Subject: Small arc welding robot for our compact cells

We build welding cells for job shops, and need a six-axis arc welding robot arm for brackets and frames. We expect to sell 300 a year.

It carries 3 kg at the tool flange, torch and holder included, plus 1 kg of our cable gear on the upper arm. The wrist centre must reach 700 mm from the swivel axis, and work 300 mm below the mounting face, past a bed that ends at the robot's foot. We need ±120° of swivel, ±160° of forearm roll, 50°/s on the three main axes and 150°/s at the wrist. The wrist's roll, bend and twist must hold 7.94, 6.47 and 4.12 N m. Repeatability: ±0.1 mm.

Cells put it on a floor, wall or ceiling, and two fitters carry it, so 36 kg at most with the torch. The bed has four M8 threads on a 160 mm square. The tool face is ISO 9409-1-40-4-M6. Supply a curved, air-cooled torch for 1.2 mm wire under argon.

Our controller gives 200 V for six servo axes, 390 W in all, and 24 V for brakes. Axis positions must survive two years without mains.

The air holds spatter and fume at 5 to 40 °C. Motor leads must not hang where spatter or fixtures catch them. A torch that strikes a clamp must give way and stop the robot. The torch cable is ours and runs outside.

Works cost should stay below €7,500, without controller.

We have mills, lathes, grinders, presses, a sheet-metal and welding shop, paint and assembly. Around us are iron, aluminium and investment foundries, die casters, forges, moulders, extruders, gear cutters, board makers and the usual catalogue suppliers.

The designer's answer:

## What the arm has to hold

I estimate 1.7 kg for the lower arm, 2.1 for the elbow housing with its motor, 3.1 for the forearm and 1.0 for the wrist. With 3 kg of tool and 1 kg of cable gear, 10.2 kg hangs at or beyond the elbow.

- Lower arm level, 300 mm long: (10.2 × 0.30 + 1.7 × 0.15) × 9.81 = 33 N m at the shoulder.
- Forearm level, about its pivot: (2.1 × 0.05 + 3.1 × 0.23 + 1.0 × 0.33 + 3 × 0.41) × 9.81 = 23 N m.
- On a wall the swivel axis lies level and carries the whole arm: about 78 N m, and 1 × 9.81 × 0.5 = 5 N m more for the cable gear. These 83 N m are an estimate to be tested.

The last case sizes J1. On floor and ceiling gravity puts no torque on that axis.

## Reaching past the bed without a heavy elbow

| Choice | Taken | Alternative | Why it loses |
|---|---|---|---|
| Shoulder axis | 175 ahead of the swivel, 235 up | above the swivel | the lower arm would meet drum and bed before it could hang down |
| Elbow drive | motor in the shoulder, crank and link | motor at the elbow | J2 would carry both moments, 33 + 23 = 56 N m, above its 52 |
| J6 motor | in the forearm, through belt and mitre gears | in line behind the flange | a 78 long motor moves the flange from 79 to about 157 from the wrist axis |
| Reduction | strain wave | planetary with 3' of play | 3' at 801 mm is 0.7 mm |
| Housings | sand castings | die castings | seven dies to pay off over 300 a year |

The crank and the elbow's lug both have a radius of 80, and the link is as long as the lower arm, so the forearm keeps its slope while J2 moves. The price is elbow travel: 60° each way from square, which keeps the linkage 30° from its dead centres.

The forearm is 330 long and lies 60 above the elbow. With the elbow 60° open, the wrist centre is 626 from the shoulder axis, so it reaches 175 + 626 = 801 mm. With the lower arm 160° forward it gets 382 mm below the mounting face.

## Six drives within 390 W

Three motors of 80 W and three of 50 W use the whole allowance. All have brakes and multi-turn encoders.

| Axis | Reduction | Rated torque | Needed | Speed |
|---|---|---|---|---|
| J1 | belt 3:1, unit 160:1 | 0.255 × 480 × 0.7 = 86, taken as 85 N m | 83 | 60°/s |
| J2 | belt 2.5:1, cup set 120:1 | 52 (reducer) | 33 | 60°/s |
| J3 | as J2 | 52 | 23 | 60°/s |
| J4 | 100:1 | 0.16 × 100 × 0.65 = 10 | 7.94 | 180°/s |
| J5 | 1:1 belt, 100:1 | 10 | 6.47 | 180°/s |
| J6 | 1:1 belt, mitre gears, 100:1 | 5.4 (reducer) | 4.12 | 180°/s |

At 300:1, J1 would have only 54 N m and couldn't hold the arm on a wall. At 480:1 its motor runs at 4,800 rpm for 60°/s, and is allowed 6,000.

The J1 unit's crossed roller bearing carries the arm. At J2 the arm turns on a 6811 bearing on each cheek's sleeve, so the cup takes torque alone. J5 and J6 use housed units with their own bearings.

## Crank, link and pivots

At the ends of the elbow's travel the link's lever is only 80 × cos 60° = 40 mm, so J3's peak of 113 N m puts 113 / 0.04 = 2.8 kN in the link. Its 17 mm square bar sees 10 MPa and its thin eyes about 20. Even trebled by the notch, that is 60, below the 95 or so that 6061 bears in fatigue, so 6061 will do. The crank's key is the tight spot. The torque gives 9.0 kN at the shaft's surface, on 8 × 3 mm of key flank: about 380 MPa. That rules out 6061, and the crank is 7075, which yields at about 500. A clamp screw takes up the play.

Opposed bearings are set with shims chosen or ground at assembly. Outer rings in the A356 castings have 0.05 % of their diameter as interference; 50 K of warming takes (21.5 − 12) × 10⁻⁶ × 50 = 0.0475 %. What is left is less than the tolerances of ring and bore, so the seats' limits must be worked out before release, or the rings bonded in.

## Leads that roll instead of twist

In the base drum, two loops, turned at a radius of 31 mm, roll round J1 on a moulded carrier, which the leads draw along at half the arm's speed. At J2 the harness winds on a drum, and a 10 N spring reel keeps it drawn back. It then rises inside the lower arm, and passes J4 in another rolling loop. A connector in the shoulder lets the arm's half be changed with the robot on its bed.

## Pieces at 300 a year

| Pieces | Material | Process | What it asks of the shape |
|---|---|---|---|
| Base | cast iron | sand casting, machined | 1° draft, 2 mm stock on seats |
| Shoulder, lower arm, elbow housing, forearm, wrist body, connector box | A356 | cored sand casting, machined | openings for core prints |
| Covers, link, torch mount and bracket | 6061-T6 | milled | cutter radii in the hollows |
| Crank | 7075-T6 | milled, keyway broached | flat seat for the clamp screw |
| Shafts, pins, trunnions | 42CrMo4 | turned, ground | stepped diameters |
| Sleeves, input covers, drive disc, spacers | C45 | turned; sleeves and covers ground | round forms |
| Lids, motor plates, pointers, sleeve shims | DC01 | laser-cut; shims also ground | flat |
| Tool flange | stainless 303 | turned, milled | bare ISO face |
| Loop carrier | acetal | moulded | draft, even 2 mm walls |
| Cable tube, cable drum, pivot caps | acetal | turned | press fits |
| Torch clamp, neck | brass, copper | turned; bent tube | close fit for gas rings |

The cost aim settles sand patterns for the castings and solid stock for the small pieces. It also keeps one forearm cover for both sides. Iron suits the base, which doesn't move: its weight costs no drive torque.

## What we buy

Motors, reducers, bearings, belts, pulleys, mitre gears, seals, buffers, connectors and the torch's shock sensor are catalogue or supplier items. The sensor tilts against a spring and opens a 24 V switch. An insulator keeps the welding current off the arm.

A board in the connector box holds a 2.4 Ah cell for the encoders: 2,400 mAh / (6 × 0.015 mA) = 26,700 h, or three years.

## Building and opening it

The J1 unit goes into the shoulder, and the shoulder onto the base over the cable loops. The lower arm, with crank and hub bearings, goes between the cheeks; sleeves, cup sets and inputs then slide in from outside. Elbow housing, link, forearm and wrist follow, then the arm's leads, the covers and the torch.

The motors and belts of J2, J3, J5 and J6 are reached through side covers, those of J1 and the harness connector through the top lid, and the J4 motor through the elbow's end cap. The grease rooms that we fill have two ports each, so new grease drives out the old.

## Check against the brief

- Payload 3 kg with torch, 1 kg on the upper arm: met by the static sums on floor and ceiling, open on a wall; the moving arm is to be tested.
- Reach 700: met, 801. Below the mounting face 300: met, 382.
- Swivel ±120°: met, ±135°. Roll ±160°: met, ±180°.
- Speeds: met by the gearing, 60 and 180°/s. On a wall, J1 lifting the stretched arm at 50°/s asks 83 × 0.87 / 0.7 = 103 W of its 80 W motor, which it can give only for short moves. Its mean load over a welding cycle is to be worked out, then tested; if it is too high, J1 needs a larger motor.
- Wrist torques: met, 10, 10 and 5.4 N m.
- Repeatability ±0.1 mm: to be tested.
- Mass 36 kg: met, 32.5 kg with torch.
- Floor and ceiling: met. Wall: open; 83 of 85 N m by estimate with the load at the flange, to be tested, but more than 85 further out, as below.
- 200 V, 390 W, 24 V brakes: met. Bed holes and tool face: met.
- Positions kept for two years: met, three by the sum above.
- Torch for 1.2 mm wire: met. Argon flow and cooling: to be tested.
- Torch gives way and stops the robot: sensor fitted, to be tested.
- Spatter, fume and 5 to 40 °C: to be tested.
- Leads: no motor lead hangs outside. Short runs between the shoulder's cheeks and in the elbow's fork are sheltered, not sealed: if a test shows spatter on them, they need a guard.
- 300 a year: met by the processes chosen.
- €7,500: not costed; all bought parts, castings and our own work must be summed before release. Sand castings, stock belts and shared pieces serve it.

Weak spots:

- On a wall, 3 kg out at the wire's tip and the cable gear together ask an estimated 93 N m, above J1's 85. The 6.47 N m at the bend means 3 kg at 0.22 m, which already asks 83 + 3 × 9.81 × 0.14 = 87. Either J1 gets a larger motor and reducer, for which the 390 W must be shared anew or raised, or the buyer agrees to keep the tool's weight near the flange there. We have still to ask him.
- J4 to J6 have no mechanical stops, only the controller's limits. An overrun would strain the leads in J4, so it needs a stop, unless the buyer can vouch for those limits; we have still to ask.
- Axes are zeroed by eye at marks; there are no setting pins.

design.py (build123d, millimetres) builds the pieces and their assembly, and ends with product, the parts list, where each made piece names the folder of its shop programs. Its other words: bodies: what moves as one, the first standing still; joins: how the copies of a body hold; joints: a tree, each at 0 in the pose drawn; loops: pins that close a linkage; couples: gears, screws, belts and cables; cables: drawn only; order: each copy with the way it comes from, and how far; show: about six seconds of the product at work; stands: false if it is held, hung or bolted down; mounted: what a wall, door or bench holds; part_of: the larger machine; carries: the load of its use; yearly: how many are made in a year; spec: the ratings, loads, sizes and flows of such a product; drives: what moves each axis; tools: tool points with their payload; unit: two parts of one bought reducer or screw. Part 1 of 5:

FILE: design.py
"""Compact six-axis arc welding robot, 3 kg payload, with shock sensor and curved torch.

The arm points to -x. "Near" is the side toward -y, "far" the side toward +y.
Each link is drawn in its own frame; what is machined into a piece stands in its list of cuts.
"""
import math
from functools import cache
from typing import NamedTuple

from build123d import *


# ---------------------------------------------------------------- Axes
J2_X, J2_Z = -175, 235
ARM_LENGTH, CRANK_RADIUS = 300, 80
ELBOW_RISE, FOREARM_LENGTH = 60, 330
ARM_LEAN, FOREARM_RISE, TOOL_LEAN = 24, 19, 7.5
NEAR, FAR = -1, 1
SIDES = (NEAR, FAR)

# ---------------------------------------------------------------- Foundry and shop
DRAFT, STOCK, LEAD_IN, EDGE_BREAK = 1, 2, 0.5, 0.3
PITCH = {3: 0.5, 4: 0.7, 5: 0.8, 6: 1, 8: 1.25, 10: 1.5}
CLEARANCE = {3: 3.4, 4: 4.5, 5: 5.5, 6: 6.6, 8: 9}
HEAD = {3: 5.5, 4: 7, 5: 8.5, 6: 10, 8: 13}
COUNTERBORE = {3: 6.5, 4: 8, 5: 9.5, 6: 11}
SLIP, SNUG, PRESS = 0.02, 0.01, 0.2  # off a spigot; off a ground pin (g6); onto a plastic barb
# One ring of each bearing is gripped, the other slides on: in its housing by a share of its diameter (N7), which lasts through 50 K of warming in aluminium, or on a fast shaft (k5)
RING_GRIP, SHAFT_TIGHT, INPUT_TIGHT = 0.0005, 0.009, 0.005
BEARINGS = {  # bore, inner ring, outside, width
    688: (8, 10.6, 16, 5), 695: (5, 7.6, 13, 4), 6800: (10, 12.9, 19, 5), 6805: (25, 28.8, 37, 7),
    6807: (35, 38.8, 47, 7), 6811: (55, 60.4, 72, 9), 6901: (12, 15.8, 24, 6), 6902: (15, 19.2, 28, 7)}
KEYS = {8: (3, 3, 1.8), 10: (3, 3, 1.8), 14: (5, 5, 3), 25: (8, 7, 4)}  # DIN 6885 A by shaft: width, height, depth of its seat
DOWEL, DOWEL_LENGTH, TOOTHED_T = 4, 12, 0.5
GLANDS = {1: (1.3, 0.8), 1.5: (2, 1.15)}  # the rooms of still O-rings by cord: width, depth
O_RINGS = {"Cover": (54, 1.5), "Sleeve": (54, 1), "Adapter": (52, 1.5), "Motor": (30, 1), "J5": (48, 1.5), "J6": (40, 1.5)}  # of the grease rooms: bore, cord
GREASE_PORT, GREASE_PLUG_LENGTH = 5, 5  # each grease room has two ports, so that new grease drives the old out through the gears

# ---------------------------------------------------------------- Motors, belts and reducers
MOTOR_SQUARE, MOTOR_PILOT, MOTOR_PCD, MOTOR_SHAFT, SHAFT_FLAT = 38, 30, 45, 8, 0.5
STATOR = {80: 54, 50: 36}  # length by watts
MOTOR_NOSE = {80: 16, 50: 14}
BRAKE_LENGTH, ENCODER_LENGTH, SOCKET_TOP, SOCKET_SPREAD = 24, 18, 14, 8
PLATE_T, PLATE_SPAN, CROSS_PLATE_SPAN, PLATE_SLIDE = 3, 64, 60, 1.5
BELT_PITCH, BELT_BACK, PITCH_LINE = 3, 1.3, 0.38  # HTD 3M
SMALL_TEETH, MAIN_BELT, WRIST_BELT = 20, 9, 6
DRIVEN_TEETH = {"J1": 60, "J2": 50, "J3": 50, "J5": 20, "J6": 20}
BELT_LENGTH = {"J1": 252, "J2": 399, "J3": 432, "J5": 234, "J6": 324}
J1_RATIO, MAIN_RATIO, WRIST_RATIO = 160, 120, 100


class CupSet(NamedTuple):
    """A strain wave component set of the high-torque cup type, to its catalogue sizes: circular spline, cup, and the cup's boss."""

    d: float
    ring_t: float
    pilot: float
    pilot_t: float
    pcd: float
    holes: int
    cup_d: float
    cup_length: float
    boss_d: float
    boss_t: float
    boss_bore: float
    boss_pcd: float
    boss_holes: int
    boss_screw: int


CUP20 = CupSet(70, 7.5, 54, 3, 62, 16, 50.6, 21.5, 32, 3, 16, 24, 8, 5)  # J2 and J3: size 20, 120:1, 52 N m rated, 113 peak
CUP14 = CupSet(50, 6, 38, 2, 44, 8, 35.6, 17.5, 23, 2.4, 11, 17, 6, 4)  # J4: size 14, 100:1, 10 N m rated, 36 peak
# Housed units with their own output bearing
U25_D, U25_LENGTH, U25_PCD, U25_OUT, U25_OUT_PCD, U25_OUT_PILOT, U25_PILOT, U25_SHAFT = 110, 46, 101, 92, 78, 60, 70, 14  # J1: high-torque size 25, 87 and 229 N m
U17_D, U17_LENGTH, U17_STEP, U17_NOSE, U17_PCD, U17_OUT, U17_OUT_PCD = 62, 26.5, 8, 48, 56, 42, 31  # J5: flat size 17, 16 and 37 N m
U6_D, U6_PCD, U6_PILOT, U6_OUT, U6_OUT_PCD = 63, 54, 40, 44, 16  # J6: flat size 14, 5.4 and 19 N m
U17_DOWEL_PCD, U17_DOWEL_LENGTH, U6_DOWEL_PCD = 33, 16, 34  # two dowels in each output carry a crash and keep the zero
MITRE_TEETH, MITRE_MODULE, MITRE_BACK = 20, 1, 18
JOURNAL, LARGE_JOURNAL, INPUT_D = 25, 35, 10  # in bearings 6805, 6807 and 6800

# ---------------------------------------------------------------- Base and connector box
FOOT, FOOT_T, FOOT_HOLES, FLOOR_BOLT, WASHER_T = 188, 12, 160, 22, 1.6
DRUM_R, DRUM_TOP, DRUM_WALL = 94, 90.5, 8
PEDESTAL_D, PEDESTAL_TOP = 98, 46
CABLE_Y, CABLE_Z, CABLE_HOLE = 14, 28, 20
LOOP_R, LOOP_Z, LOOP_END, LOOP_TURN = 67, (19, 81), 45, 162  # the harness loops round J1: radius, heights of the legs, angles of the moving end and of the turn
CARRIER_R, CARRIER_WALL, CARRIER_RIM, CARRIER_PLAY, CARRIER_BAND = 76.5, 2, 12, 0.6, 7  # the loops' carrier
CARRIER_FILLET, CARRIER_ROUND = CARRIER_WALL / 2, 1.5 * CARRIER_WALL  # inside and outside its corners
STOP_X, STOP_T, STOP_HALF, STOP_SEAT, STOP_SCREW_Y, STOP_SCREW_Z = -92, 11, 16, 4.5, 6, 83
PLUG_ANGLES, PLUG_Z = (135, 225, 255, 286), 83  # screw plugs round the drum's rim
POINTER_ANGLE, POINTER_Z, POINTER_T, POINTER_PITCH = 274, (83.5, 99.5), 2, 6
BOX_FRONT, BOX_REAR, BOX_HALF, BOX_LOW, BOX_TOP, BOX_WALL = 98, 175, 60, 5, 100, 5
BOX_STEP = ((112, 71), (141, 99))
BOX_SIDE = 57.5
RECEPTACLES = {"power": (152, 44, 25, 34), "signal": (123, 38, 16, 22)}  # x, z, thread, flange
LID_T, STANDOFF = 2, 6
GASKET_T, SHIM_T, SHIM_D = 1.5, 1, {3: 6, 4: 8}  # the screws draw up on shims, which leave the foam squeezed by a third
EARTH_Y, EARTH_Z, EARTH_SUNK, EARTH_BAR_T, TERMINAL_T = 24, 52, 1.6, 6, 0.8
BOARD_W, BOARD_H, BOARD_T, BOARD_Z, BOARD_INSET, BOARD_CELL = 80, 60, 1.6, 54, 5, (0, 12)

# ---------------------------------------------------------------- Shoulder
SHOULDER_FLOOR, SHOULDER_TOP, SHOULDER_REAR, SHOULDER_WALL = PEDESTAL_TOP + U25_LENGTH, 231, 98, 7
SKIRT_R, SKIRT_TOP, FLOOR_T = 91, 107, 12
CHEEK_IN, CHEEK_OUT, BELT_FLOOR, COVER_T, COVER_DEPTH = 51.5, 85, 74, 9, 6.5
CHEEK_EDGE = 3.5
OUTPUT_Y, SLEEVE_D, SLEEVE_FLANGE_T, SLEEVE_SHIM_T = 42, 57, 4, 1  # J2 and J3: the faces of the cups' bosses, and what houses them
INPUT_COVER_D, INPUT_SKIRT, INPUT_RIM_T, INPUT_BOSS_D, INPUT_PORT_PCD, COVER_GROOVE_W = 73, 1.5, 4, 24, 35, 2.5
INPUT_PORT, PORT_ACCESS = 3, 6.5  # the input covers' grease ports are shut through holes in the pulleys, by screws that seat on copper washers
INPUT_SEAL, SNAP_RING, WAVE_WASHER = (12, 16, 3), (16.1, 19.6, 1), (10.6, 13.1, 1.5)  # bore, outside, fitted width; the snap ring is an SB 19
CHEEK = [(J2_X, J2_Z, 41), (-88, 117, 9), (18, 116, 8), (18, 193, 8), (-136, 255, 16)]
CHEEK_SCREWS = [(-151, 171), (-87, 118), (18, 118), (18, 193), (-76, 235), (-128, 259)]
NOSE_SCREW_ANGLE = 135
INDEX_Y, INDEX_PITCH = 60.5, 6  # the scale on the near hub is read between two screw heads
MOTOR_DROP = {"J2": 19, "J3": 35}  # slope of each belt
EYE_X, EYE_Y = 3, 70
TOP_LID = (-30, 86, 58)  # from x, to x, half width
TOP_LID_SCREWS = [(x, s * 51) for x in (-18, 68) for s in SIDES]
OVERRUN = 2  # each buffer is met so many degrees past the end of the range
J1_RANGE, J2_RANGE, ELBOW_RANGE = 135, (-160, 65), 60
SWIVEL_BUFFER_D, SWIVEL_BUFFER_T, SWIVEL_BUFFER_R, SWIVEL_BUFFER_Z = 16, 25, 99.5, 97.5
SWIVEL_LUG_BACK, SWIVEL_LUG_HALF, SWIVEL_STUD_DEPTH = 111, 39, 7.5  # the back of the buffers' lug, and the threads for their studs
ARM_BUFFER_D, ARM_BUFFER_LENGTH, ARM_BUFFER_R, ARM_BUFFER_ANGLE, STOP_PIN, STOP_PIN_LENGTH = 18, 13, 51, 78, 10, 35
STOP_PIN_GRIP = 0.02  # off its reamed hole, so that the m6 pin stays tight in the warm cheek
GUIDE_X, GUIDE_Y, GUIDE_Z, GUIDE_LENGTH, GUIDE_BORE = -91, 11.5, 213, 30, 17  # the harness leaves for the lower arm through this tube
# The arm's harness starts at a connector on the far wall, and rolls in a bight that a spring reel under the roof keeps drawn back
ROOM_HALF, ROOM_TOP = BELT_FLOOR - 8, SHOULDER_TOP - SHOULDER_WALL - 1
SOCKET_X, SOCKET_W, SOCKET_Z, SOCKET_SCREWS_Z, PLUG_END, BIGHT_Z = (-21, -9), 16, (146, 180), (166, 176), 5, 160
BIGHT_R, BIGHT_X, BIGHT_SKEW, TIE_X = 28, 14, 7.5, -40
REEL_X, REEL_Y, REEL_D, REEL_T, REEL_SCREW_PITCH = 68, 51, 28, 9, 18
TIE_POST_X, TIE_POST_Y, TIE_POST_HEIGHT, TIE_POST_STUD = 27, 32, 36, 8  # holds the leads that cross the J1 belt

# ---------------------------------------------------------------- Lower arm, crank and link
ARM_SECTIONS = [(0, 58, 70), (45, 57, 70), (200, 38, 70), (ARM_LENGTH, 37, 68)]  # z, depth, width
ARM_WALL, ARM_EDGE, HUB_R, HUB_IN, HUB_OUT, LEG_IN = 5, 6, 41, 28, 50, 23
CROTCH_Z, SCOOP_Z, FORK_Z = 50, 130, 268
EAR_R, EAR_IN, EAR_OUT, EAR_LIP = 22, 24, 37, 2
PAD_Y, PAD_D, PAD_T, UPPER_PAD, LOWER_PAD_REACH = -10, 16, 4, (-18.9, 230), 68
LUG_WIDTH, LUG_REACH = 18, 55  # the J2 stop lugs on the far hub
DISC_D, DISC_Y, DISC_PCD, HUB_DOWEL = 62, 35, 48, 5
CRANK_HUB_R, LUG_R, LUG_T, CLAMP_X, SLIT = 28, 16, 20, 19.5, 2
CRANK_KEY_LENGTH, INPUT_KEY_LENGTH, CRANK_COLLAR_D = 16, 6, 38  # the collar is what a 6807's inner ring stands on
LINK_Y, LINK_T, LINK_BAR, LINK_EYE_R, LINK_LIP, LINK_EDGE = 2, 17, 17, 17, 2, 3
LINK_PIN_DEPTH, LINK_WASHER, ELBOW_PIN_DEPTH, ELBOW_SCREW_SUNK = 10.5, (6.4, 17, 3), 9, 8.5  # the washer is a DIN 6340
ELBOW_SHIM, ELBOW_NUT_T, ELBOW_NUT_GRIP = (15, 22, 0.5), 3, 0.03  # the shim is a DIN 988
WINDER_D, WINDER_FLANGE, WINDER_BORE, WINDER_Y, FAR_MOUTH = 40, 55, 33, (1, 3.5, 17.5, 31), 44  # the cable drum on J2: its end, its cheeks and its spigot's tip
MOUTHS = {"Lower": (13, GUIDE_Y, 8, 10), "Upper": (0, 0, 11, 14)}  # of the harness way: x, y, half depth, half width
MOUTH_CORNER = CROTCH_Z - 9  # where the harness turns up into the arm
GRIP_T, GRIP_SQUEEZE, GRIP_Z = 6, 1, {"Lower": CROTCH_Z + 0.5, "Upper": FORK_Z - 6}
LINK_CAP_D, ELBOW_CAP_D = 30, 42

# ---------------------------------------------------------------- Elbow housing; origin on J3
HOUSING_FRONT, HOUSING_REAR, HOUSING_HALF, HOUSING_ROOM = -135, 46, 34, 29
END_CAP_T, BOSS_R, BOSS_IN, BOSS_OUT = 16, 21, 9, 22.5
BOSS_FACE = BOSS_OUT - ELBOW_PIN_DEPTH - ELBOW_NUT_T  # milled between the bosses, for the nuts
HATCH_Y, HATCH_T, HATCH_HALF, HATCH_X = 31, 6, 25, (-134, 42)
HATCH_SCREWS = [(x, ELBOW_RISE + s * 19) for x in (-127, -46, 35) for s in SIDES]
J4_MOTOR_X, ADAPTER_D, ADAPTER_T, ROLL_WASHER_T, SEAL_D, SEAL_T = -22, 55, 4, 3, 40, 4
ROLL_SHIM, JOURNAL_LIP, J4_PORTS_X = (25, 30, 1), 33.5, (-47.5, -29)  # the lip is what a 6805 stands on
ROLL_LOOP_R, ROLL_LOOP_X, ROLL_LOOP_TURN = 24, (-113.5, -68.5), 202  # the harness loop round J4: radius, planes of the legs, angle of the turn
FEEDER_PAD = (-38, -6, 99)  # from x, to x, top
NECK_SCREW_X = -128  # a screw plugs the fixing hole for the torch cable's clamp

# ---------------------------------------------------------------- Forearm and wrist; origin on the wrist centre
BARREL_R = 34
FOREARM = [(0, 0, BARREL_R), (133, -18, 24), (160, 0, 14), (133, 18, 24)]
FOREARM_SCREWS = [(-25, 0), (36, -29), (104, -34), (167, 0), (104, 34), (36, 29)]
FORK_IN, FORK_OUT, FOREARM_COVER_T, FOREARM_COVER_DEPTH = 33.5, 42, 11, 8.7
CROTCH_X, NECK_R, NECK_END = 57, 33, FOREARM_LENGTH + HOUSING_FRONT - 1
NECK_BLEND = 5
NECK_SEAT, NECK_WEB, NECK_HOLE, ROLL_FLANGE_D, ROLL_FLANGE_T, ROLL_PCD = 11, 14, 36, 56, 6, 48
ROLL_BORE, ROLL_BORE_OFFSET, ROLL_SLOT_W = 16, 7.5, 12  # the harness way in the roll shaft passes a motor's plug
ROLL_RECESS_D, ROLL_RECESS_DEPTH = 32, 11  # lightens its flange
WRIST_MOTOR_Y, TRUNNION_D, TRUNNION_T, TRUNNION_LENGTH = 36, 40, 3, 16
BARREL_END, J5_FACE, J5_SKIM, FELT_T, FELT_GRIP = {NEAR: 35.8, FAR: 33}, 36.5, 0.2, 7, 1.5
SNOUT_R, SNOUT_END, RING_END, J6_SHAFT_WAY, WRIST_WALL, NIPPLE_Z = 30.5, 52, 68, 14, 5, -38.5
END_WASHER = (4.3, 12, 1)  # ISO 7093, on the J5 wave generator
# Tool flange: ISO 9409-1-40-4-M6
FLANGE_D, FLANGE_T, FLANGE_PCD, FLANGE_RECESS, FLANGE_RECESS_DEPTH, FLANGE_DOWEL = 50, 10, 40, 25, 6, 6
FLANGE_FACE = RING_END + 1 + FLANGE_T

# ---------------------------------------------------------------- Torch; z runs up the J6 axis from the wrist centre
MOUNT_T, MOUNT_NOSE, BRACKET_T, MOUNT_SCREWS = 20, -32, 20, [(s * 5.4, -88) for s in SIDES]
TONGUE_X, TONGUE_T, TONGUE_END, TONGUE_SCREWS_Z = -79, 10, -191, (-156, -184)
TORCH_X, SENSOR_BACK, SENSOR_Z, SENSOR_HALF = -115, -92, -156, 20
CLAMP_COVER_D, CLAMP_TOP, CLAMP_END = 28, -212, -256
CLAMP_SCREWS = [(-221, 140), (-221, 235), (-221, 300), (-249, 230), (-249, 305)]  # z, angle
CLAMP_D, CLAMP_MIDDLE, CLAMP_LIP, SENSOR_BORE = 21, -236, 2, 15
NECK_KEY, NECK_KEY_LENGTH, NECK_KEY_DEPTH, NECK_KEY_REACH = 4, 5, 1.3, 4.5  # pins in the clamp, keyways in neck and spindle
JACKET_D, NECK_D, NECK_BORE, NECK_RUN, NECK_BEND, NECK_BEND_R, NECK_TAIL = 16, 13, 8.6, 37, 40, 60, 66
COLLAR_LENGTH, NOZZLE_LENGTH = 13, 51
LINER_D, LINER_BORE, GAS_BORE = 4, 1.6, 5.6  # the wire runs in the liner, the gas round it
O_RING_CORD, O_GROOVE_W, O_GROOVE_DEPTH, O_RINGS_Z = 1.5, 2, 1.2, (-226.5, -245.5)
NECK_LEAD, NECK_LEAD_ANGLE = 2, 15  # the taper that takes the neck through its O-ring

# ---------------------------------------------------------------- Harness
LEAD_D, BOND_D = {80: 4, 50: 3}, 2.5  # a lead is six fine-stranded ETFE cores in a braid, by its motor's watts
GAP = LEAD_D[50] + 0.1  # between the leads in the arm
BUNDLE_D = {6: 12.2, 4: 7.4}  # round J1 and through J4, by the number of leads


# ================================================================ Drawing aids
X, Y, Z = Vector(1, 0, 0), Vector(0, 1, 0), Vector(0, 0, 1)
SLOPE = math.tan(math.radians(DRAFT))
SIDE_VIEW = Plane(origin=(0, 0, 0), x_dir=X, z_dir=-Y)  # sketch (x, z)
END_VIEW = Plane.YZ  # sketch (y, z)


def polar(r, angle):
    return r * math.cos(math.radians(angle)), r * math.sin(math.radians(angle))


def outline(circles, grow=0):
    """The face inside a band laid anticlockwise round circles (u, v, r); a negative r is a hollow corner."""
    circles = [(Vector(u, v), r + grow) for u, v, r in circles]
    normals = []
    for (a, ra), (b, rb) in zip(circles, circles[1:] + circles[:1]):
        normals.append(math.degrees(math.atan2((b - a).Y, (b - a).X) - math.acos((ra - rb) / (b - a).length)))
    edges = []
    for k, (centre, r) in enumerate(circles):
        come, go = normals[k - 1], normals[k]
        turn = (go - come) % 360 if r >= 0 else -((come - go) % 360)
        if r:
            edges.append(Edge.make_three_point_arc(*(centre + Vector(*polar(r, come + turn * t)) for t in (0, 0.5, 1))))
        after, r_after = circles[(k + 1) % len(circles)]
        edges.append(Edge.make_line(centre + Vector(*polar(r, go)), after + Vector(*polar(r_after, go))))
    return Face(Wire(edges))


def oblong(u0, u1, v0, v1, r=0):
    return outline([(u0 + r, v0 + r, r), (u1 - r, v0 + r, r), (u1 - r, v1 - r, r), (u0 + r, v1 - r, r)])


def disc(r, u=0, v=0):
    return Pos(u, v) * Face(Wire.make_circle(r))


def polygon(points):
    return Face(Wire.make_polygon(points))


def lobed(face, points, r, blend):
    """A room's outline with a boss of radius r left at each point, blended into the wall."""
    with BuildSketch() as middle:
        add(Face(face.outer_wire().offset_2d(-blend)))
        with Locations(*points):
            Circle(r + blend, mode=Mode.SUBTRACT)
    return Face(middle.faces().sort_by(SortBy.AREA)[-1].outer_wire().offset_2d(blend))


def at_y(y, face):
    return SIDE_VIEW.offset(-y) * face


def at_x(x, face):
    return END_VIEW.offset(x) * face


def at_z(z, face):
    return Pos(0, 0, z) * face


def along_x(face, x0, x1, mode=Mode.ADD):
    extrude(at_x(x0, face), x1 - x0, dir=X, mode=mode)


def along_y(face, y0, y1, mode=Mode.ADD):
    extrude(at_y(y0, face), y1 - y0, dir=Y, mode=mode)


def along_z(face, z0, z1, mode=Mode.ADD):
    extrude(at_z(z0, face), z1 - z0, dir=Z, mode=mode)


def turned(profile, place=Location(), mode=Mode.ADD):
    """Revolves points (r, z) about the z axis of a place."""
    add(place * Solid.revolve(polygon([(r, 0, z) for r, z in profile]), 360, Axis.Z), mode=mode)


def tapered(face, height, plane=Plane.XY):
    """A sketch drawn up from a plane with foundry draft."""
    face = face if face.normal_at().Z > 0 else -face
    return plane * Solid.extrude_taper(face, Z * height, DRAFT)


def drafted(face, half, plane=SIDE_VIEW):
    """A sketch on the parting, drawn to both sides with foundry draft."""
    upper = tapered(face, half)
    return plane * upper.fuse(upper.mirror(Plane.XY)).solid()


def place(at, out, across=None):
    """A frame at a point, with its z pointing out of the work."""
    out = Vector(out)
    return Plane(at, x_dir=across or (Y if abs(out.X) > 0.9 else X - out * out.X), z_dir=out).location


def circle_of(at, out, pcd, count, start=0):
    return [(place(at, out) * Pos(*polar(pcd / 2, start + 360 * k / count))).position for k in range(count)]


def shifted(points, by):
    return [Vector(p) + by for p in points]


def on_side(side, y, points):
    return [Vector(x, side * y, z) for x, z in points]


def radial(angle):
    return Vector(*polar(1, angle))


class Cut(NamedTuple):
    """One machined feature, repeated at points; for a pocket, groove or face, "at" holds its outlines.

    drill, tap, ream: as named. sink: a flat-bottomed counterbore. csk: a 90 degree countersink. bore: a seat with a lead-in.
    lead: the other mouth of a seat that is bored right through. line: a register, bored in line with a seat, that the next set-up is taken from.
    back: a spot face behind a bore, cut through it. groove: a ring, one cutter wide.
    pocket: milled depth below its outline. face: all stock over its outline is taken off. tick: a mark of a scale.
    """

    kind: str
    size: float
    depth: float
    at: list
    out: Vector


def cutter(kind, d, depth):
    """The room that a round cut leaves, with its mouth at z = 0."""
    r, over = d / 2, STOCK * (kind != "back")
    if kind == "tap":
        core = (d - PITCH[d]) / 2
        wall = [(r, over), (r, -depth), (core, -depth), (core, -depth - 2 * PITCH[d]), (0, -depth - 2 * PITCH[d] - 0.6 * core)]
    elif kind in ("bore", "lead", "ream"):
        pilot = [(r - 0.06, -depth), (r - 0.06, -depth - 1), (0, -depth - 1 - 0.6 * (r - 0.1))]
        wall = [(r + LEAD_IN, 0), (r, -LEAD_IN), (r, -depth), *(pilot if kind == "ream" else [(0, -depth)])]
        over = 0
    elif kind == "csk":
        wall = [(r, over), (r, 0), (0, -r)]
    elif kind == "drill":
        wall = [(r, over), (r, -depth), (0, -depth - 0.6 * r)]
    else:
        wall = [(r, over), (r, -depth), (0, -depth)]
    return Solid.revolve(polygon([(r, 0, z) for r, z in [(0, over), *wall]]), 360, Axis.Z)


def machine(cuts):
    """Takes the cuts out of the part that is being built."""
    for cut in cuts:
        if cut.kind == "face":
            rooms = [Solid.extrude(face, cut.out * cut.depth) for face in cut.at]
        elif cut.kind in ("pocket", "groove"):
            rooms = [Solid.extrude(Pos(cut.out * 2 * STOCK) * face, -cut.out * (cut.depth + 2 * STOCK)) for face in cut.at]
        else:
            room = cutter(cut.kind, cut.size, cut.depth)
            rooms = [place(at, cut.out) * room for at in cut.at]
        add(rooms, mode=Mode.SUBTRACT)


def counterbored(size, sunk, through, at, out):
    return [Cut("sink", COUNTERBORE[size], sunk, at, out), Cut("drill", CLEARANCE[size], through, at, out)]


def countersunk(size, through, at, out):
    return [Cut("drill", CLEARANCE[size], through, at, out), Cut("csk", 2.24 * size, 0, at, out)]


def dowel_holes(points, out, tight):
    return Cut("ream", DOWEL if tight else DOWEL + SNUG, DOWEL_LENGTH / 2 + 0.5, points, out)


def ring_seat(number):
    return round(BEARINGS[number][2] * (1 - RING_GRIP), 3)


def gland(ring):
    """The room of an O-ring between two faces: its outer radius and its depth."""
    bore, cord = O_RINGS[ring]
    return bore / 2 + GLANDS[cord][0], GLANDS[cord][1]


def scale_ticks(at, out, r, angles):
    return Cut("tick", 1, 3.5, [(place(at, out) * Pos(*polar(r, a))).position for a in angles], out)


def zero_dot(at, out):
    return Cut("drill", 2, 0.5, [Vector(at)], Vector(out))


def key_outline(shaft, length, at=0, grip=0):
    width = KEYS[shaft][0]
    return outline([(0, at + s * (length - width) / 2, (width - grip) / 2) for s in SIDES])


def pitch_radius(teeth):
    return teeth * BELT_PITCH / math.tau


def centre_distance(axis):
    """Between the two pulleys of an axis, for its stock belt."""
    large = DRIVEN_TEETH[axis]
    straight = BELT_LENGTH[axis] - (large + SMALL_TEETH) * BELT_PITCH / 2
    return (straight + math.sqrt(straight**2 - 8 * (pitch_radius(large) - pitch_radius(SMALL_TEETH)) ** 2)) / 4


GROUND = Pos(0, 0, FLOOR_BOLT - WASHER_T - FOOT_T)  # the face of the bed; the floor bolts reach down into it to z = 0
LOWER_ARM = GROUND * Pos(J2_X, 0, J2_Z) * Rot(0, ARM_LEAN, 0)
CRANK = GROUND * Pos(J2_X, 0, J2_Z) * Rot(0, FOREARM_RISE, 0)
LINK = Pos((CRANK * Pos(-CRANK_RADIUS, 0, 0)).position) * Rot(0, ARM_LEAN, 0)
ELBOW = Pos((LOWER_ARM * Pos(0, 0, ARM_LENGTH)).position) * Rot(0, FOREARM_RISE, 0)
FORE = ELBOW * Pos(-FOREARM_LENGTH, 0, ELBOW_RISE)
WRIST = Pos(FORE.position) * Rot(0, TOOL_LEAN, 0)
MOTOR_AT = {axis: (J2_X + polar(centre_distance(axis), -drop)[0], J2_Z + polar(centre_distance(axis), -drop)[1]) for axis, drop in MOTOR_DROP.items()}
DRIVE_SIDE = {"J2": NEAR, "J3": FAR, "J5": NEAR, "J6": FAR}


# ================================================================ Base
FLOOR_HOLES = [Vector(a * FOOT_HOLES / 2, b * FOOT_HOLES / 2, FOOT_T) for a in SIDES for b in SIDES]
BOX_HOLES = [Vector(BOX_FRONT, s * 40, z) for s in SIDES for z in (22, 55)]
EARTH_HOLES = [Vector(BOX_FRONT, s * EARTH_Y, EARTH_Z) for s in SIDES]
CABLE_HOLES = [Vector(BOX_FRONT, s * CABLE_Y, CABLE_Z) for s in SIDES]
J1_OUT_HOLES = circle_of((0, 0, 0), -Z, U25_OUT_PCD, 8, 22.5)
J1_OUT_SUNK = 14
STOP_HOLES = [Vector(STOP_X, s * STOP_SCREW_Y, STOP_SCREW_Z) for s in SIDES]


def on_drum(angle, z):
    return radial(angle) * (DRUM_R - (z - FOOT_T) * SLOPE) + Z * z


PLUG_SEATS = {angle: on_drum(angle, PLUG_Z) + radial(angle) * 0.05 for angle in PLUG_ANGLES}
POINTER_HOLES = [(s * POINTER_PITCH / 2, 0) for s in SIDES]
POINTER_AT = [  # tip to tip at the zero of J1: one on the drum, one on the shoulder's skirt
    place(on_drum(POINTER_ANGLE, POINTER_Z[0]) + radial(POINTER_ANGLE) * 0.08, radial(POINTER_ANGLE), radial(POINTER_ANGLE + 90)),
    place((polar(CHEEK_OUT + POINTER_T, POINTER_ANGLE)[0], -CHEEK_OUT, POINTER_Z[1]), -Y, -X)]
POINTER_CUTS = [Cut("tap", 3, 8, [(at * Pos(*p)).position for p in POINTER_HOLES], at.z_axis.direction) for at in POINTER_AT]
FLOOR_CUTS = [Cut("drill", CLEARANCE[8], FOOT_T + STOCK + 1, FLOOR_HOLES, Z)]
FOOT_FACES = [Cut("face", 0, 6, [at_z(0, oblong(x0, x1, -100, 100))], -Z) for x0, x1 in ((-100, 66), (60, 108))]
BASE_CUTS = [
    *counterbored(5, J1_OUT_SUNK, PEDESTAL_TOP + 3, J1_OUT_HOLES, -Z),
    Cut("face", 0, 6, [at_z(DRUM_TOP, oblong(-100, 100, -100, 100))], Z),
    Cut("pocket", 20, STOCK, [at_z(PEDESTAL_TOP + STOCK, disc(PEDESTAL_D / 2 + 3))], Z),
    Cut("bore", U25_OUT_PILOT, 5, [Vector(0, 0, PEDESTAL_TOP)], Z),
    Cut("face", 0, 6, [at_x(BOX_FRONT, oblong(-100, 100, -5, 80))], X),
    Cut("drill", CABLE_HOLE, 20, CABLE_HOLES, X),
    Cut("tap", 5, 12, BOX_HOLES + EARTH_HOLES, X),
    Cut("pocket", 10, STOCK, [at_x(STOP_X - STOCK, oblong(-STOP_HALF - 4, STOP_HALF + 4, 74, 100, 6))], -X),
    Cut("tap", 6, 16, STOP_HOLES, -X),
]
DRUM_CUTS = [*(Cut("tap", 4, 11, [at], radial(angle)) for angle, at in PLUG_SEATS.items()), POINTER_CUTS[0]]


@cache
def base_casting():
    rise, room = DRUM_TOP + STOCK - FOOT_T, DRUM_R - DRUM_WALL - 2
    with BuildPart() as casting:
        add(tapered(oblong(-FOOT / 2, FOOT / 2, -FOOT / 2, FOOT / 2, 14), FOOT_T + STOCK, Plane.XY.offset(-STOCK)))
        fillet(casting.edges().group_by(Axis.Z)[-1], 2.5)
        add(tapered(disc(DRUM_R + (FOOT_T + STOCK) * SLOPE), rise + FOOT_T + STOCK, Plane.XY.offset(-STOCK)))
        add(tapered(oblong(50, BOX_FRONT + STOCK + 1, -BOX_HALF + 1, BOX_HALF - 1, 5), BOX_STEP[0][1] + STOCK - 1, Plane.XY.offset(-STOCK)))
        # The room round the pedestal and the well in it
        foot, top = PEDESTAL_D / 2 + 1, PEDESTAL_TOP + STOCK
        well = U25_OUT_PILOT / 2 - STOCK
        low, rim = FOOT_T + 5, FOOT_T + rise + 1
        section = outline([(0, FOOT_T, 0), (well - 6, low, 5), (well, top, 0), (foot - 1, top, 0), (foot + 5, low, 5), (room - 6, low, 5), (room + 0.5, rim, 0), (0, rim, 0)])
        revolve(SIDE_VIEW * section, Axis.Z, mode=Mode.SUBTRACT)
        add(tapered(oblong(STOP_X + 2, STOP_X + 14, -14, 14, 4), rise + 1, Plane.XY.offset(FOOT_T - 1)))  # rib for the stop block's screws
    return casting.part


def make_base():
    with BuildPart() as base:
        add(base_casting())
        machine(FOOT_FACES + FLOOR_CUTS + BASE_CUTS + DRUM_CUTS)
    return base.part


STOP_BLOCK = [(-7, 81, 6), (7, 81, 6), (17, 87, -4), (STOP_HALF - 2, 94, 2), (STOP_HALF - 2, 100, 2), (2 - STOP_HALF, 100, 2), (2 - STOP_HALF, 94, 2), (-17, 87, -4)]
STOP_BLOCK_CUTS = counterbored(6, STOP_T - STOP_SEAT, STOP_T + 1, shifted(STOP_HOLES, -X * STOP_T), -X)


def make_stop_block():
    with BuildPart() as block:
        along_x(outline(STOP_BLOCK), STOP_X - STOP_T, STOP_X)
        machine(STOP_BLOCK_CUTS)
    return block.part


def pointer_blank():
    with BuildSketch() as blank:
        add(outline([(-5.5, -3, 1), (5.5, -3, 1), (5.5, 3, 1), (0, 7, 0.4), (-5.5, 3, 1)]))
        with Locations(*POINTER_HOLES):
            Circle(CLEARANCE[3] / 2, mode=Mode.SUBTRACT)
    return blank.face()


def make_zero_pointer():
    with BuildPart() as pointer:
        extrude(pointer_blank(), POINTER_T)
    return pointer.part


LOOP_BEND = (LOOP_Z[1] - LOOP_Z[0]) / 2
SADDLE_ANGLE = LOOP_TURN - math.degrees(LOOP_BEND / LOOP_R)
SADDLE_Z, SADDLE_R = sum(LOOP_Z) / 2, LOOP_BEND - BUNDLE_D[6] / 2 - 0.9
TROUGH_Z, BAND_TOP = SADDLE_Z + SADDLE_R, PEDESTAL_TOP + CARRIER_BAND
TROUGH_UNDER = TROUGH_Z - CARRIER_WALL


def carrier_saddles(r):
    """The trough's floor and its two saddles as a full body, out past the rim."""
    inner, outer = U25_OUT / 2, 2 * CARRIER_R
    with BuildPart() as saddles:
        with BuildSketch(Plane((0, 0, 0), x_dir=radial(-SADDLE_ANGLE), z_dir=radial(-SADDLE_ANGLE - 90))):
            add(oblong(inner, outer, SADDLE_Z - r, SADDLE_Z + r))
        revolve(axis=Axis.Z, revolution_arc=2 * SADDLE_ANGLE)
        for side in SIDES:
            out = radial(side * SADDLE_ANGLE)
            with BuildSketch(Plane(out * inner + Z * SADDLE_Z, x_dir=radial(side * (SADDLE_ANGLE + 90)), z_dir=out)):
                Circle(r)
                split(bisect_by=Plane.YZ)
            extrude(amount=outer - inner)
    return saddles.part


def carrier_hump(r):
    """What lies under the band's top, the trough's floor and its two saddles, out past the rim."""
    with BuildPart() as hump:
        along_z(disc(2 * CARRIER_R + 1), 0, BAND_TOP)
        add(carrier_saddles(r))
    return hump.part


def along_trough(sections, foot):
    """Sections (r, z) drawn along the trough; their ends slope back from a height."""
    with BuildPart() as run:
        with BuildSketch(Plane((0, 0, 0), x_dir=radial(-SADDLE_ANGLE), z_dir=radial(-SADDLE_ANGLE - 90))):
            add(sections)
        revolve(axis=Axis.Z, revolution_arc=2 * SADDLE_ANGLE)
        for side in SIDES:
            out = radial(side * SADDLE_ANGLE)
            with BuildSketch(Plane(out * U25_OUT / 2 + Z * foot, x_dir=radial(side * (SADDLE_ANGLE + 90)), z_dir=out * side)):
                Polygon((0, -1), (5, -1), (5, 20), (-10, 20), align=None)
            extrude(amount=2 * CARRIER_R, dir=out, mode=Mode.SUBTRACT)
    return run.part


def corner_fill(corner, a, b, r):
    """What a radius adds to a hollow corner, or takes off a full one; its two sides run toward the points a and b."""
    with BuildSketch() as fill:
        Polygon(corner, a, b, align=None)
        whole = fill.face()
        fillet(fill.vertices().sort_by_distance(corner)[0], r)
    return (whole - fill.face()).face()


def carrier_bore(z, wall=0):
    """A point of the wall round the J1 unit, which opens upward by its draft."""
    return U25_D / 2 + CARRIER_PLAY + wall + (z - PEDESTAL_TOP) * SLOPE, z


def carrier_rim(z):
    return CARRIER_R - (z - BAND_TOP) * SLOPE, z


def make_loop_carrier():
    """Rides on the pedestal round the J1 unit. Its trough carries the upper legs of both loops, which drop over a saddle at each end
    and so draw it round at half the speed of J1."""
    wall, ledge, top, rim = CARRIER_WALL, U25_OUT / 2 + CARRIER_PLAY, SHOULDER_FLOOR - CARRIER_PLAY, TROUGH_Z + CARRIER_RIM
    with BuildPart() as hollow:
        add(carrier_saddles(SADDLE_R - wall))
        turned([(0, -1), carrier_bore(-1, wall), carrier_bore(top, wall), (0, top)], mode=Mode.SUBTRACT)
        fillet(hollow.edges(Select.NEW), CARRIER_FILLET)
        split(bisect_by=Plane.XY.offset(BAND_TOP))
    # The trough's sides, whose sloping ends lead the cables in
    inner, outer = carrier_bore(TROUGH_Z, wall), (carrier_rim(TROUGH_Z)[0] - wall, TROUGH_Z)
    inner_top, outer_top = (inner[0] - (top - TROUGH_Z) * SLOPE, top), (outer[0] + CARRIER_RIM * SLOPE, rim)
    sides = [polygon([carrier_bore(TROUGH_Z), inner, inner_top, carrier_bore(top)]), corner_fill(inner, outer, inner_top, CARRIER_FILLET),
             polygon([outer, carrier_rim(TROUGH_Z), carrier_rim(rim), outer_top]), corner_fill(outer, outer_top, inner, CARRIER_FILLET)]
    with BuildPart() as carrier:
        with BuildSketch(SIDE_VIEW) as section:
            heel, nook = carrier_bore(PEDESTAL_TOP, wall), carrier_bore(PEDESTAL_TOP + wall)
            Polygon((ledge, PEDESTAL_TOP), heel, carrier_bore(BAND_TOP, wall), carrier_rim(BAND_TOP), carrier_rim(top), carrier_bore(top), nook, (ledge, PEDESTAL_TOP + wall), align=None)
            fillet(section.vertices().sort_by_distance(heel)[0], CARRIER_ROUND)
            fillet(section.vertices().sort_by_distance(nook)[0], CARRIER_FILLET)
        revolve(axis=Axis.Z)
        add(carrier_hump(SADDLE_R), mode=Mode.INTERSECT)
        add(hollow.part, mode=Mode.SUBTRACT)
        add(along_trough(sides, TROUGH_Z))
        add(along_trough(corner_fill(carrier_rim(TROUGH_UNDER), carrier_rim(rim), (inner[0], TROUGH_UNDER), CARRIER_ROUND), TROUGH_UNDER), mode=Mode.SUBTRACT)
    return carrier.part


# ================================================================ Connector box
LID_HOLES = [(s * (BOX_HALF - 7), z) for s in SIDES for z in (BOX_LOW + 7, BOX_TOP - 7)]
CONNECTOR_SCREWS = [(110, 15), (166, 19), (166, 74), (110, 58)]
BOARD_HOLES = [(a * (BOARD_W / 2 - BOARD_INSET), b * (BOARD_H / 2 - BOARD_INSET)) for a in SIDES for b in SIDES]
BOX_FRONT_WALL = 6
CONNECTOR_WINDOW = outline([(x, z, flange / 2) for x, z, _, flange in RECEPTACLES.values()])
BOX_CUTS = [
    Cut("face", 0, 6, [at_x(BOX_REAR, oblong(-65, 65, 0, 105))], X),
    Cut("tap", 4, 9, [Vector(BOX_REAR, y, z) for y, z in LID_HOLES], X),
    Cut("pocket", 16, EARTH_SUNK, [at_x(BOX_FRONT + BOX_FRONT_WALL, outline([(p.Y, p.Z, 9) for p in EARTH_HOLES]))], X),  # bare metal under the earth bar
    Cut("face", 0, 6, [at_x(BOX_FRONT, oblong(-65, 65, 0, 80))], -X),
    Cut("drill", CLEARANCE[5], BOX_FRONT_WALL + 2, BOX_HOLES + EARTH_HOLES, -X),
    Cut("drill", CABLE_HOLE, BOX_FRONT_WALL + 2, CABLE_HOLES, -X),
    Cut("face", 0, 6, [at_y(-BOX_SIDE, oblong(90, 180, 0, 105))], -Y),
    Cut("pocket", 10, 9, [at_y(-BOX_SIDE, CONNECTOR_WINDOW)], -Y),
    Cut("tap", 3, 8, on_side(NEAR, BOX_SIDE, CONNECTOR_SCREWS), -Y),
]


def box_mouth():
    return lobed(oblong(-BOX_HALF + BOX_WALL, BOX_HALF - BOX_WALL - 3, BOX_LOW + BOX_WALL, BOX_TOP - BOX_WALL), [(-y, z) for y, z in LID_HOLES], 6.5, 3)


BOX_MOUTH = Plane((BOX_REAR + STOCK, 0, 0), x_dir=-Y, z_dir=-X)


@cache
def box_outside():
    (x0, z0), (x1, z1) = BOX_STEP
    with BuildPart() as outside:
        add(tapered(oblong(-BOX_HALF, BOX_HALF + 0.6, BOX_LOW, BOX_TOP, 6), BOX_REAR - BOX_FRONT + 2 * STOCK, BOX_MOUTH))
        along_y(outline([(90, z0 - 1, 0), (x0 - 2, z0 + 5, 5), (x1 + 10, z1 + 9.6, 0), (90, z1 + 9.6, 0)]), -70, 70, Mode.SUBTRACT)
    return outside.part


@cache
def box_core():
    """The room, with its print beyond the mouth."""
    (x0, z0), (x1, z1) = BOX_STEP
    with BuildPart() as core:
        add([tapered(box_mouth(), BOX_REAR + STOCK - BOX_FRONT - BOX_FRONT_WALL, BOX_MOUTH), tapered(box_mouth(), 30, BOX_MOUTH).mirror(BOX_MOUTH)])
        along_y(polygon([(90, z0 - 6), (x0 + 2, z0 - 5), (x1 + 12, z1 + 4.6), (90, z1 + 4.6)]), -70, 70, Mode.SUBTRACT)
    return core.part


def make_connector_box():
    with BuildPart() as box:
        add(box_outside())
        add(box_core(), mode=Mode.SUBTRACT)
        machine(BOX_CUTS)
    return box.part


def pierced(face, points, d):
    with BuildSketch() as blank:
        add(face)
        with Locations(*points):
            Circle(d / 2, mode=Mode.SUBTRACT)
    return blank.face()


def box_lid_outline():
    return oblong(-BOX_SIDE, BOX_HALF, BOX_LOW, BOX_TOP, 6)


STANDOFF_HOLE = 4.2


def box_lid_blank():
    return pierced(pierced(box_lid_outline(), LID_HOLES, CLEARANCE[4]), [(u, BOARD_Z + v) for u, v in BOARD_HOLES], STANDOFF_HOLE)


def gasket_blank(face, window, screws, size):
    """A frame that runs unbroken on the inner side of its screws, notched for their shims."""
    r = SHIM_D[size] / 2 + 0.2
    with BuildSketch() as blank:
        add(face)
        add(window, mode=Mode.SUBTRACT)
        for p in screws:
            beyond = Vector(p) + (Vector(p) - face.center()).normalized() * 12
            add(outline([(*p, r), (beyond.X, beyond.Y, r + 7)]), mode=Mode.SUBTRACT)
    return blank.face()


def box_gasket_blank():
    return gasket_blank(box_lid_outline(), oblong(-BOX_HALF + 12, BOX_HALF - 12, BOX_LOW + 8, BOX_TOP - 8, 14), LID_HOLES, 4)


def connector_plate_outline():
    return outline([(*p, 5) for p in CONNECTOR_SCREWS[:3]] + [(132, 74, 5), (*CONNECTOR_SCREWS[3], 5)])


def connector_gasket_blank():
    return gasket_blank(connector_plate_outline(), CONNECTOR_WINDOW, CONNECTOR_SCREWS, 3)


def connector_plate_blank():
    blank = pierced(connector_plate_outline(), CONNECTOR_SCREWS, CLEARANCE[3])
    for x, z, thread, _ in RECEPTACLES.values():
        blank = pierced(blank, [(x, z)], thread + 0.4)
    return blank


def flat_piece(blank, thickness):
    with BuildPart() as piece:
        extrude(blank, thickness, dir=Z)
    return piece.part


def make_box_lid():
    return flat_piece(box_lid_blank(), LID_T)


def make_box_gasket():
    return flat_piece(box_gasket_blank(), GASKET_T)


def make_connector_gasket():
    return flat_piece(connector_gasket_blank(), GASKET_T)


def make_connector_plate():
    return flat_piece(connector_plate_blank(), LID_T)


def make_battery_board():
    pegs = [(BOARD_CELL[0] + s * 23.24, BOARD_CELL[1] - s * 6) for s in SIDES]  # of a Keystone 2460 holder for one AA cell
    return flat_piece(pierced(pierced(oblong(-BOARD_W / 2, BOARD_W / 2, -BOARD_H / 2, BOARD_H / 2), BOARD_HOLES, 3.2), pegs, 2.64), BOARD_T)


# ================================================================ Shoulder
J1_MOTOR_X = centre_distance("J1")

J1_PULLEY_Z = SHOULDER_FLOOR + FLOOR_T + 2
J1_MOTOR_Z = J1_PULLEY_Z + MOTOR_NOSE[80]
J1_POSTS = [Vector(J1_MOTOR_X, s * CROSS_PLATE_SPAN / 2, J1_MOTOR_Z - PLATE_T) for s in SIDES]
J1_HOUSING_HOLES = circle_of((0, 0, SHOULDER_FLOOR), -Z, U25_PCD, 8, 22.5)
LOOP_HOLES = [radial(side * LOOP_END) * LOOP_R + Z * SHOULDER_FLOOR for side in SIDES]
BOND_HOLES = [Vector(0, side * 39.5, SHOULDER_FLOOR) for side in SIDES]
TIE_POST_HOLE = Vector(TIE_POST_X, TIE_POST_Y, SHOULDER_FLOOR)
LID_SEAT = SHOULDER_TOP - 1.5
EYE_SEATS = [Vector(EYE_X, s * EYE_Y, LID_SEAT) for s in SIDES]
SPLINE_Y = OUTPUT_Y + CUP20.cup_length
CHEEK_SEAT, INPUT_COVER_Y = SPLINE_Y - SLEEVE_FLANGE_T - SLEEVE_SHIM_T, SPLINE_Y + CUP20.ring_t
INDEX_HOLES = [Vector(J2_X - CHEEK[0][2] - 0.1, -INDEX_Y, J2_Z + s * INDEX_PITCH / 2) for s in SIDES]
SOCKET_HOLES = on_side(FAR, BELT_FLOOR + 1, [(sum(SOCKET_X) / 2, z) for z in SOCKET_SCREWS_Z])
REEL_HOLES = [Vector(REEL_X + s * REEL_SCREW_PITCH / 2, REEL_Y, LID_SEAT) for s in SIDES]
NOSE_SCREW = (J2_X + polar(CUP20.pcd / 2, NOSE_SCREW_ANGLE)[0], J2_Z + polar(CUP20.pcd / 2, NOSE_SCREW_ANGLE)[1])
# The J1 buffers sit on the ends of a lug under the tail, and meet the stop block's sides squarely
SWIVEL_BUFFER_AT = [Rot(0, 0, side * (180 - J1_RANGE - OVERRUN)) * place((SWIVEL_BUFFER_R, -side * (STOP_HALF + SWIVEL_BUFFER_T), SWIVEL_BUFFER_Z), Y * side) for side in SIDES]
# The J2 buffer stands on the far cheek, between two lugs on the arm's hub
ARM_BUFFER = (J2_X + polar(ARM_BUFFER_R, 90 - ARM_BUFFER_ANGLE)[0], J2_Z + polar(ARM_BUFFER_R, 90 - ARM_BUFFER_ANGLE)[1])


def spline_holes(at, out):
    return circle_of(at, out, CUP20.pcd, CUP20.holes, 180 / CUP20.holes)


def unit_holes(side, y):
    return spline_holes((J2_X, side * y, J2_Z), Y * side)


def plate_holes(axis):
    x, z = MOTOR_AT[axis]
    return on_side(DRIVE_SIDE[axis], BELT_FLOOR, [(x + s * PLATE_SPAN / 2, z) for s in SIDES])


def plate_outline(span, grow=0, along=0, across=0):
    """A motor plate, or the seat in which it slides along or across its span."""
    u, v, ear = MOTOR_SQUARE / 2 - 3 + along, MOTOR_SQUARE / 2 - 3 + across, span / 2 + along
    ears = [-across, across] if across else [0]
    return outline([*((ear, w, 6) for w in ears), (u, v, 5), (-u, v, 5), *((-ear, -w, 6) for w in ears), (-u, -v, 5), (u, -v, 5)], grow)


def cheek_cuts(axis):
    side, (x, z) = DRIVE_SIDE[axis], MOTOR_AT[axis]
    out, half, mouth = Y * side, MOTOR_SQUARE / 2 + 1, on_side(side, CHEEK_SEAT, [(J2_X, J2_Z)])
    return [
        Cut("face", 0, 6, [at_y(side * CHEEK_OUT, oblong(-225, 100, SHOULDER_FLOOR - 5, 285))], out),
        Cut("pocket", 20, CHEEK_OUT - CHEEK_SEAT, [at_y(side * CHEEK_OUT, disc(INPUT_COVER_D / 2 + 0.3, J2_X, J2_Z))], out),
        Cut("bore", SLEEVE_D, 2 * CHEEK_SEAT + 1, mouth, out) if side == NEAR else Cut("lead", SLEEVE_D, CHEEK_SEAT - CHEEK_IN + 1, mouth, out),  # one pass bores both cheeks
        Cut("pocket", 10, STOCK, [at_y(side * (BELT_FLOOR + STOCK), Pos(x, z) * plate_outline(PLATE_SPAN, 0.7, along=PLATE_SLIDE))], out),
        Cut("pocket", 6, 10, [at_y(side * BELT_FLOOR, oblong(x - half - PLATE_SLIDE, x + half + PLATE_SLIDE, z - half, z + half, 4))], out),
        Cut("tap", 3, CHEEK_SEAT - CHEEK_IN + 1, unit_holes(side, CHEEK_SEAT), out),
        Cut("tap", 4, 10, plate_holes(axis), out),
        Cut("tap", 4, 9, on_side(side, CHEEK_OUT, CHEEK_SCREWS), out),
    ]


CHEEK_HOLES = [(-120, 228), (-98, 205)]
TOOLING_CUTS = [  # they hold the casting on the mill; those that open outward, between the cheeks, are plugged afterwards
    Cut("drill", CLEARANCE[6], FLOOR_T + 2 * STOCK + 1, [Vector(67, side * 12, SHOULDER_FLOOR - 2 * STOCK) for side in SIDES], -Z),
    *(Cut("drill", CLEARANCE[6], 11, on_side(side, floor, points), Y * side)
      for floor, points in ((BELT_FLOOR + STOCK, [(9, 140), (-58, 216)]), (CHEEK_IN + SHOULDER_WALL, CHEEK_HOLES)) for side in SIDES),
]
SHOULDER_CUTS = [
    Cut("face", 0, 8, [at_z(SHOULDER_FLOOR, oblong(-100, 58, -100, 100))], -Z),
    *cheek_cuts("J2"),
    *cheek_cuts("J3"),
    *[Cut("pocket", 20, CHEEK_OUT + 1, [at_y(side * CHEEK_OUT, oblong(44, SWIVEL_LUG_BACK + 13, SHOULDER_FLOOR - 22, SHOULDER_FLOOR, 10.5))], Y * side) for side in SIDES],  # the rest of the floor
    Cut("bore", U25_PILOT, FLOOR_T + 1, [Vector(0, 0, SHOULDER_FLOOR)], -Z),
    Cut("tap", 4, FLOOR_T + 2, J1_HOUSING_HOLES + BOND_HOLES + [TIE_POST_HOLE], -Z),
    Cut("drill", CABLE_HOLE, FLOOR_T + 1, LOOP_HOLES, -Z),
    Cut("ream", STOP_PIN - STOP_PIN_GRIP, BELT_FLOOR + STOCK - CHEEK_IN + 1, on_side(FAR, BELT_FLOOR + STOCK, [ARM_BUFFER]), Y),
    *counterbored(3, STOCK - 1, BELT_FLOOR + STOCK - ROOM_HALF + 1, shifted(SOCKET_HOLES, Y * (STOCK - 1)), Y),
    POINTER_CUTS[1],
    Cut("pocket", 20, STOCK, [at_z(LID_SEAT + STOCK, oblong(TOP_LID[0] - 2, 110, -80, 80, 12))], Z),
    Cut("pocket", 20, STOCK, [at_z(p.Z + STOCK, disc(11, p.X, p.Y)) for p in J1_POSTS], Z),
    Cut("tap", 6, 13, EYE_SEATS, Z),
    Cut("tap", 3, 8, [Vector(x, y, LID_SEAT) for x, y in TOP_LID_SCREWS], Z),
    *countersunk(3, LID_SEAT - ROOM_TOP + 1, REEL_HOLES, Z),
    Cut("tap", 4, 10, J1_POSTS, Z),
]
SHOULDER_JIG_CUTS = [
    Cut("drill", CABLE_HOLE, 16, [Vector(GUIDE_X, GUIDE_Y, GUIDE_Z)], -X),
    *(Cut("tap", 5, SWIVEL_STUD_DEPTH, [at.position], at.z_axis.direction) for at in SWIVEL_BUFFER_AT),
    Cut("tap", 3, 6, INDEX_HOLES, -X),
]


@cache
def shoulder_trunk():
    """The middle of the casting: skirt, round front and square tail."""
    half, low = CHEEK_OUT + STOCK, SHOULDER_FLOOR - 2 * STOCK
    (near_in, near_out), (far_in, far_out) = ([tuple((at * Pos(reach, 0, 0)).position)[:2] for reach in (-26, SWIVEL_BUFFER_D / 2 + 1)] for at in SWIVEL_BUFFER_AT)
    with BuildPart() as lug:
        along_z(polygon([near_in, near_out, (SWIVEL_LUG_BACK, -SWIVEL_LUG_HALF), (SWIVEL_LUG_BACK + 1, 0), (SWIVEL_LUG_BACK, SWIVEL_LUG_HALF), far_out, far_in]), low, SKIRT_TOP + 3)
        add(drafted(oblong(0, 150, 0, SKIRT_TOP + 2), half), mode=Mode.INTERSECT)
    with BuildPart() as trunk:
        along_z(outline([(-3, 0, half), (SHOULDER_REAR - 27, 28 - half, 28), (SHOULDER_REAR - 27, half - 28, 28)]), SKIRT_TOP - 1, SHOULDER_TOP + 1)
        fillet(trunk.edges().group_by(Axis.Z)[-1], 14)
        add(drafted(oblong(-120, SHOULDER_REAR + 0.9, SKIRT_TOP - 0.9, SHOULDER_TOP + 0.9), 100), mode=Mode.INTERSECT)
        add(lug.part)
        turned([(0, low), (SKIRT_R, low), (SKIRT_R, SKIRT_TOP - 5), (SKIRT_R - 3, SKIRT_TOP - 3.5), (SKIRT_R - 5, SKIRT_TOP + 2), (0, SKIRT_TOP + 2)])
        add(drafted(oblong(-150, 150, low + 0.1, 300), half), mode=Mode.INTERSECT)
        along_x(disc(CABLE_HOLE / 2 + 4, GUIDE_Y, GUIDE_Z), GUIDE_X, -70)
    return trunk.part


@cache
def shoulder_outside():
    half = CHEEK_OUT + STOCK
    with BuildPart() as outside:
        add(drafted(outline(CHEEK, half * SLOPE - 0.3), half))
        along_y(oblong(-300, 100, 0, 400), -CHEEK_IN, CHEEK_IN, Mode.SUBTRACT)
        fillet([e for face in outside.faces() if abs(abs(face.center().Y) - CHEEK_IN) < 1e-6 for e in face.edges()], CHEEK_EDGE)
        add(shoulder_trunk())
        for side in SIDES:
            for face, floor in ((lobed(outline(CHEEK, -5), CHEEK_SCREWS, 5.5, 3), BELT_FLOOR + STOCK), (outline(CHEEK_RELIEF), CHEEK_IN + SHOULDER_WALL)):
                room = tapered(face, half - floor, SIDE_VIEW.offset(-half))
                add(room if side == FAR else room.mirror(Plane.XZ), mode=Mode.SUBTRACT)
    return outside.part


CHEEK_RELIEF = [(-122, 232, 6), (-136, 186, 6), (-92, 140, 6), (-92, 222, 6)]


@cache
def shoulder_core():
    """The room for motors and harness, with its prints through floor and roof."""
    wall, floor = SHOULDER_WALL, SHOULDER_FLOOR + FLOOR_T
    inner, rear = ROOM_HALF, SHOULDER_REAR - wall - 1
    with BuildPart() as core:
        along_z(outline([(-60, 6 - inner, 6), (rear - 22, 22 - inner, 22), (rear - 22, inner - 22, 22), (-60, inner - 6, 6), (-63, 25, 14), (-53, 0, 30), (-63, -25, 14)]), SKIRT_TOP + wall, ROOM_TOP)
        along_z(oblong(36, rear - 1, 7 - CHEEK_OUT, CHEEK_OUT - 7, 20), SKIRT_TOP + wall + 1, ROOM_TOP - 1)
        along_z(outline([(0, 0, 63), (J1_MOTOR_X, 0, 19)]), floor, SKIRT_TOP + wall + 1)
        for p in LOOP_HOLES:
            along_z(outline([(0.6 * p.X, 0.6 * p.Y, 18), (p.X, p.Y, CABLE_HOLE / 2 + 3)]), floor, SKIRT_TOP + wall + 1)
        along_z(disc(U25_PILOT / 2 - STOCK), SHOULDER_FLOOR - 25, floor)
        add(drafted(oblong(TOP_LID[0] + 14, TOP_LID[1] - 8, SHOULDER_TOP - 15, SHOULDER_TOP + 25), 45))
        for p in J1_POSTS:
            along_z(disc(8, p.X, p.Y), floor - 1, p.Z + STOCK, Mode.SUBTRACT)
    return core.part


def make_shoulder():
    with BuildPart() as shoulder:
        add(shoulder_outside())
        add(shoulder_core(), mode=Mode.SUBTRACT)
        machine(TOOLING_CUTS + SHOULDER_CUTS + SHOULDER_JIG_CUTS)
    return shoulder.part


def cover_cuts(screws, room, side, thickness, depth, size, seat):
    """A cover on a face at y = 0: its hollow, and its screws sunk until seat is left under their heads."""
    return [Cut("pocket", 6, depth, [at_y(0, room)], -Y * side), *counterbored(size, thickness - seat, thickness + 1, on_side(side, thickness, screws), Y * side)]


def side_cover(face, side, thickness, edge, cuts):
    with BuildPart() as cover:
        along_y(face, *sorted((0, side * thickness)))
        fillet(cover.edges().group_by(Axis.Y)[0 if side == NEAR else -1], edge)
        machine(cuts)
    return cover.part


COVER_EDGE, COVER_SEAT = 4, 4.5


def shoulder_cover_outline():
    return outline(CHEEK, -0.3)


@cache
def shoulder_cover_cuts(side):
    screws = [NOSE_SCREW, *CHEEK_SCREWS]
    return cover_cuts(screws, lobed(outline(CHEEK, -4.5), screws, 5.2, 3.2), side, COVER_T, COVER_DEPTH, 4, COVER_SEAT)


def make_near_shoulder_cover():
    return side_cover(shoulder_cover_outline(), NEAR, COVER_T, COVER_EDGE, shoulder_cover_cuts(NEAR))


def make_far_shoulder_cover():
    return side_cover(shoulder_cover_outline(), FAR, COVER_T, COVER_EDGE, shoulder_cover_cuts(FAR))


def top_lid_blank():
    x0, x1, half = TOP_LID
    return pierced(oblong(x0, x1, -half, half, 12), TOP_LID_SCREWS, CLEARANCE[3])


def make_top_lid():
    return flat_piece(top_lid_blank(), LID_T)


MOTOR_HOLES = [polar(MOTOR_PCD / 2, a) for a in (45, 225)]


def motor_plate_blank(span, slot_angle):
    """The slots let the motor slide to tension its belt."""
    with BuildSketch() as blank:
        add(pierced(plate_outline(span), MOTOR_HOLES, CLEARANCE[4]))
        Circle(MOTOR_PILOT / 2 + 0.15, mode=Mode.SUBTRACT)
        with GridLocations(span, 0, 2, 1):
            SlotCenterToCenter(2 * PLATE_SLIDE, CLEARANCE[4], rotation=slot_angle, mode=Mode.SUBTRACT)
    return blank.face()
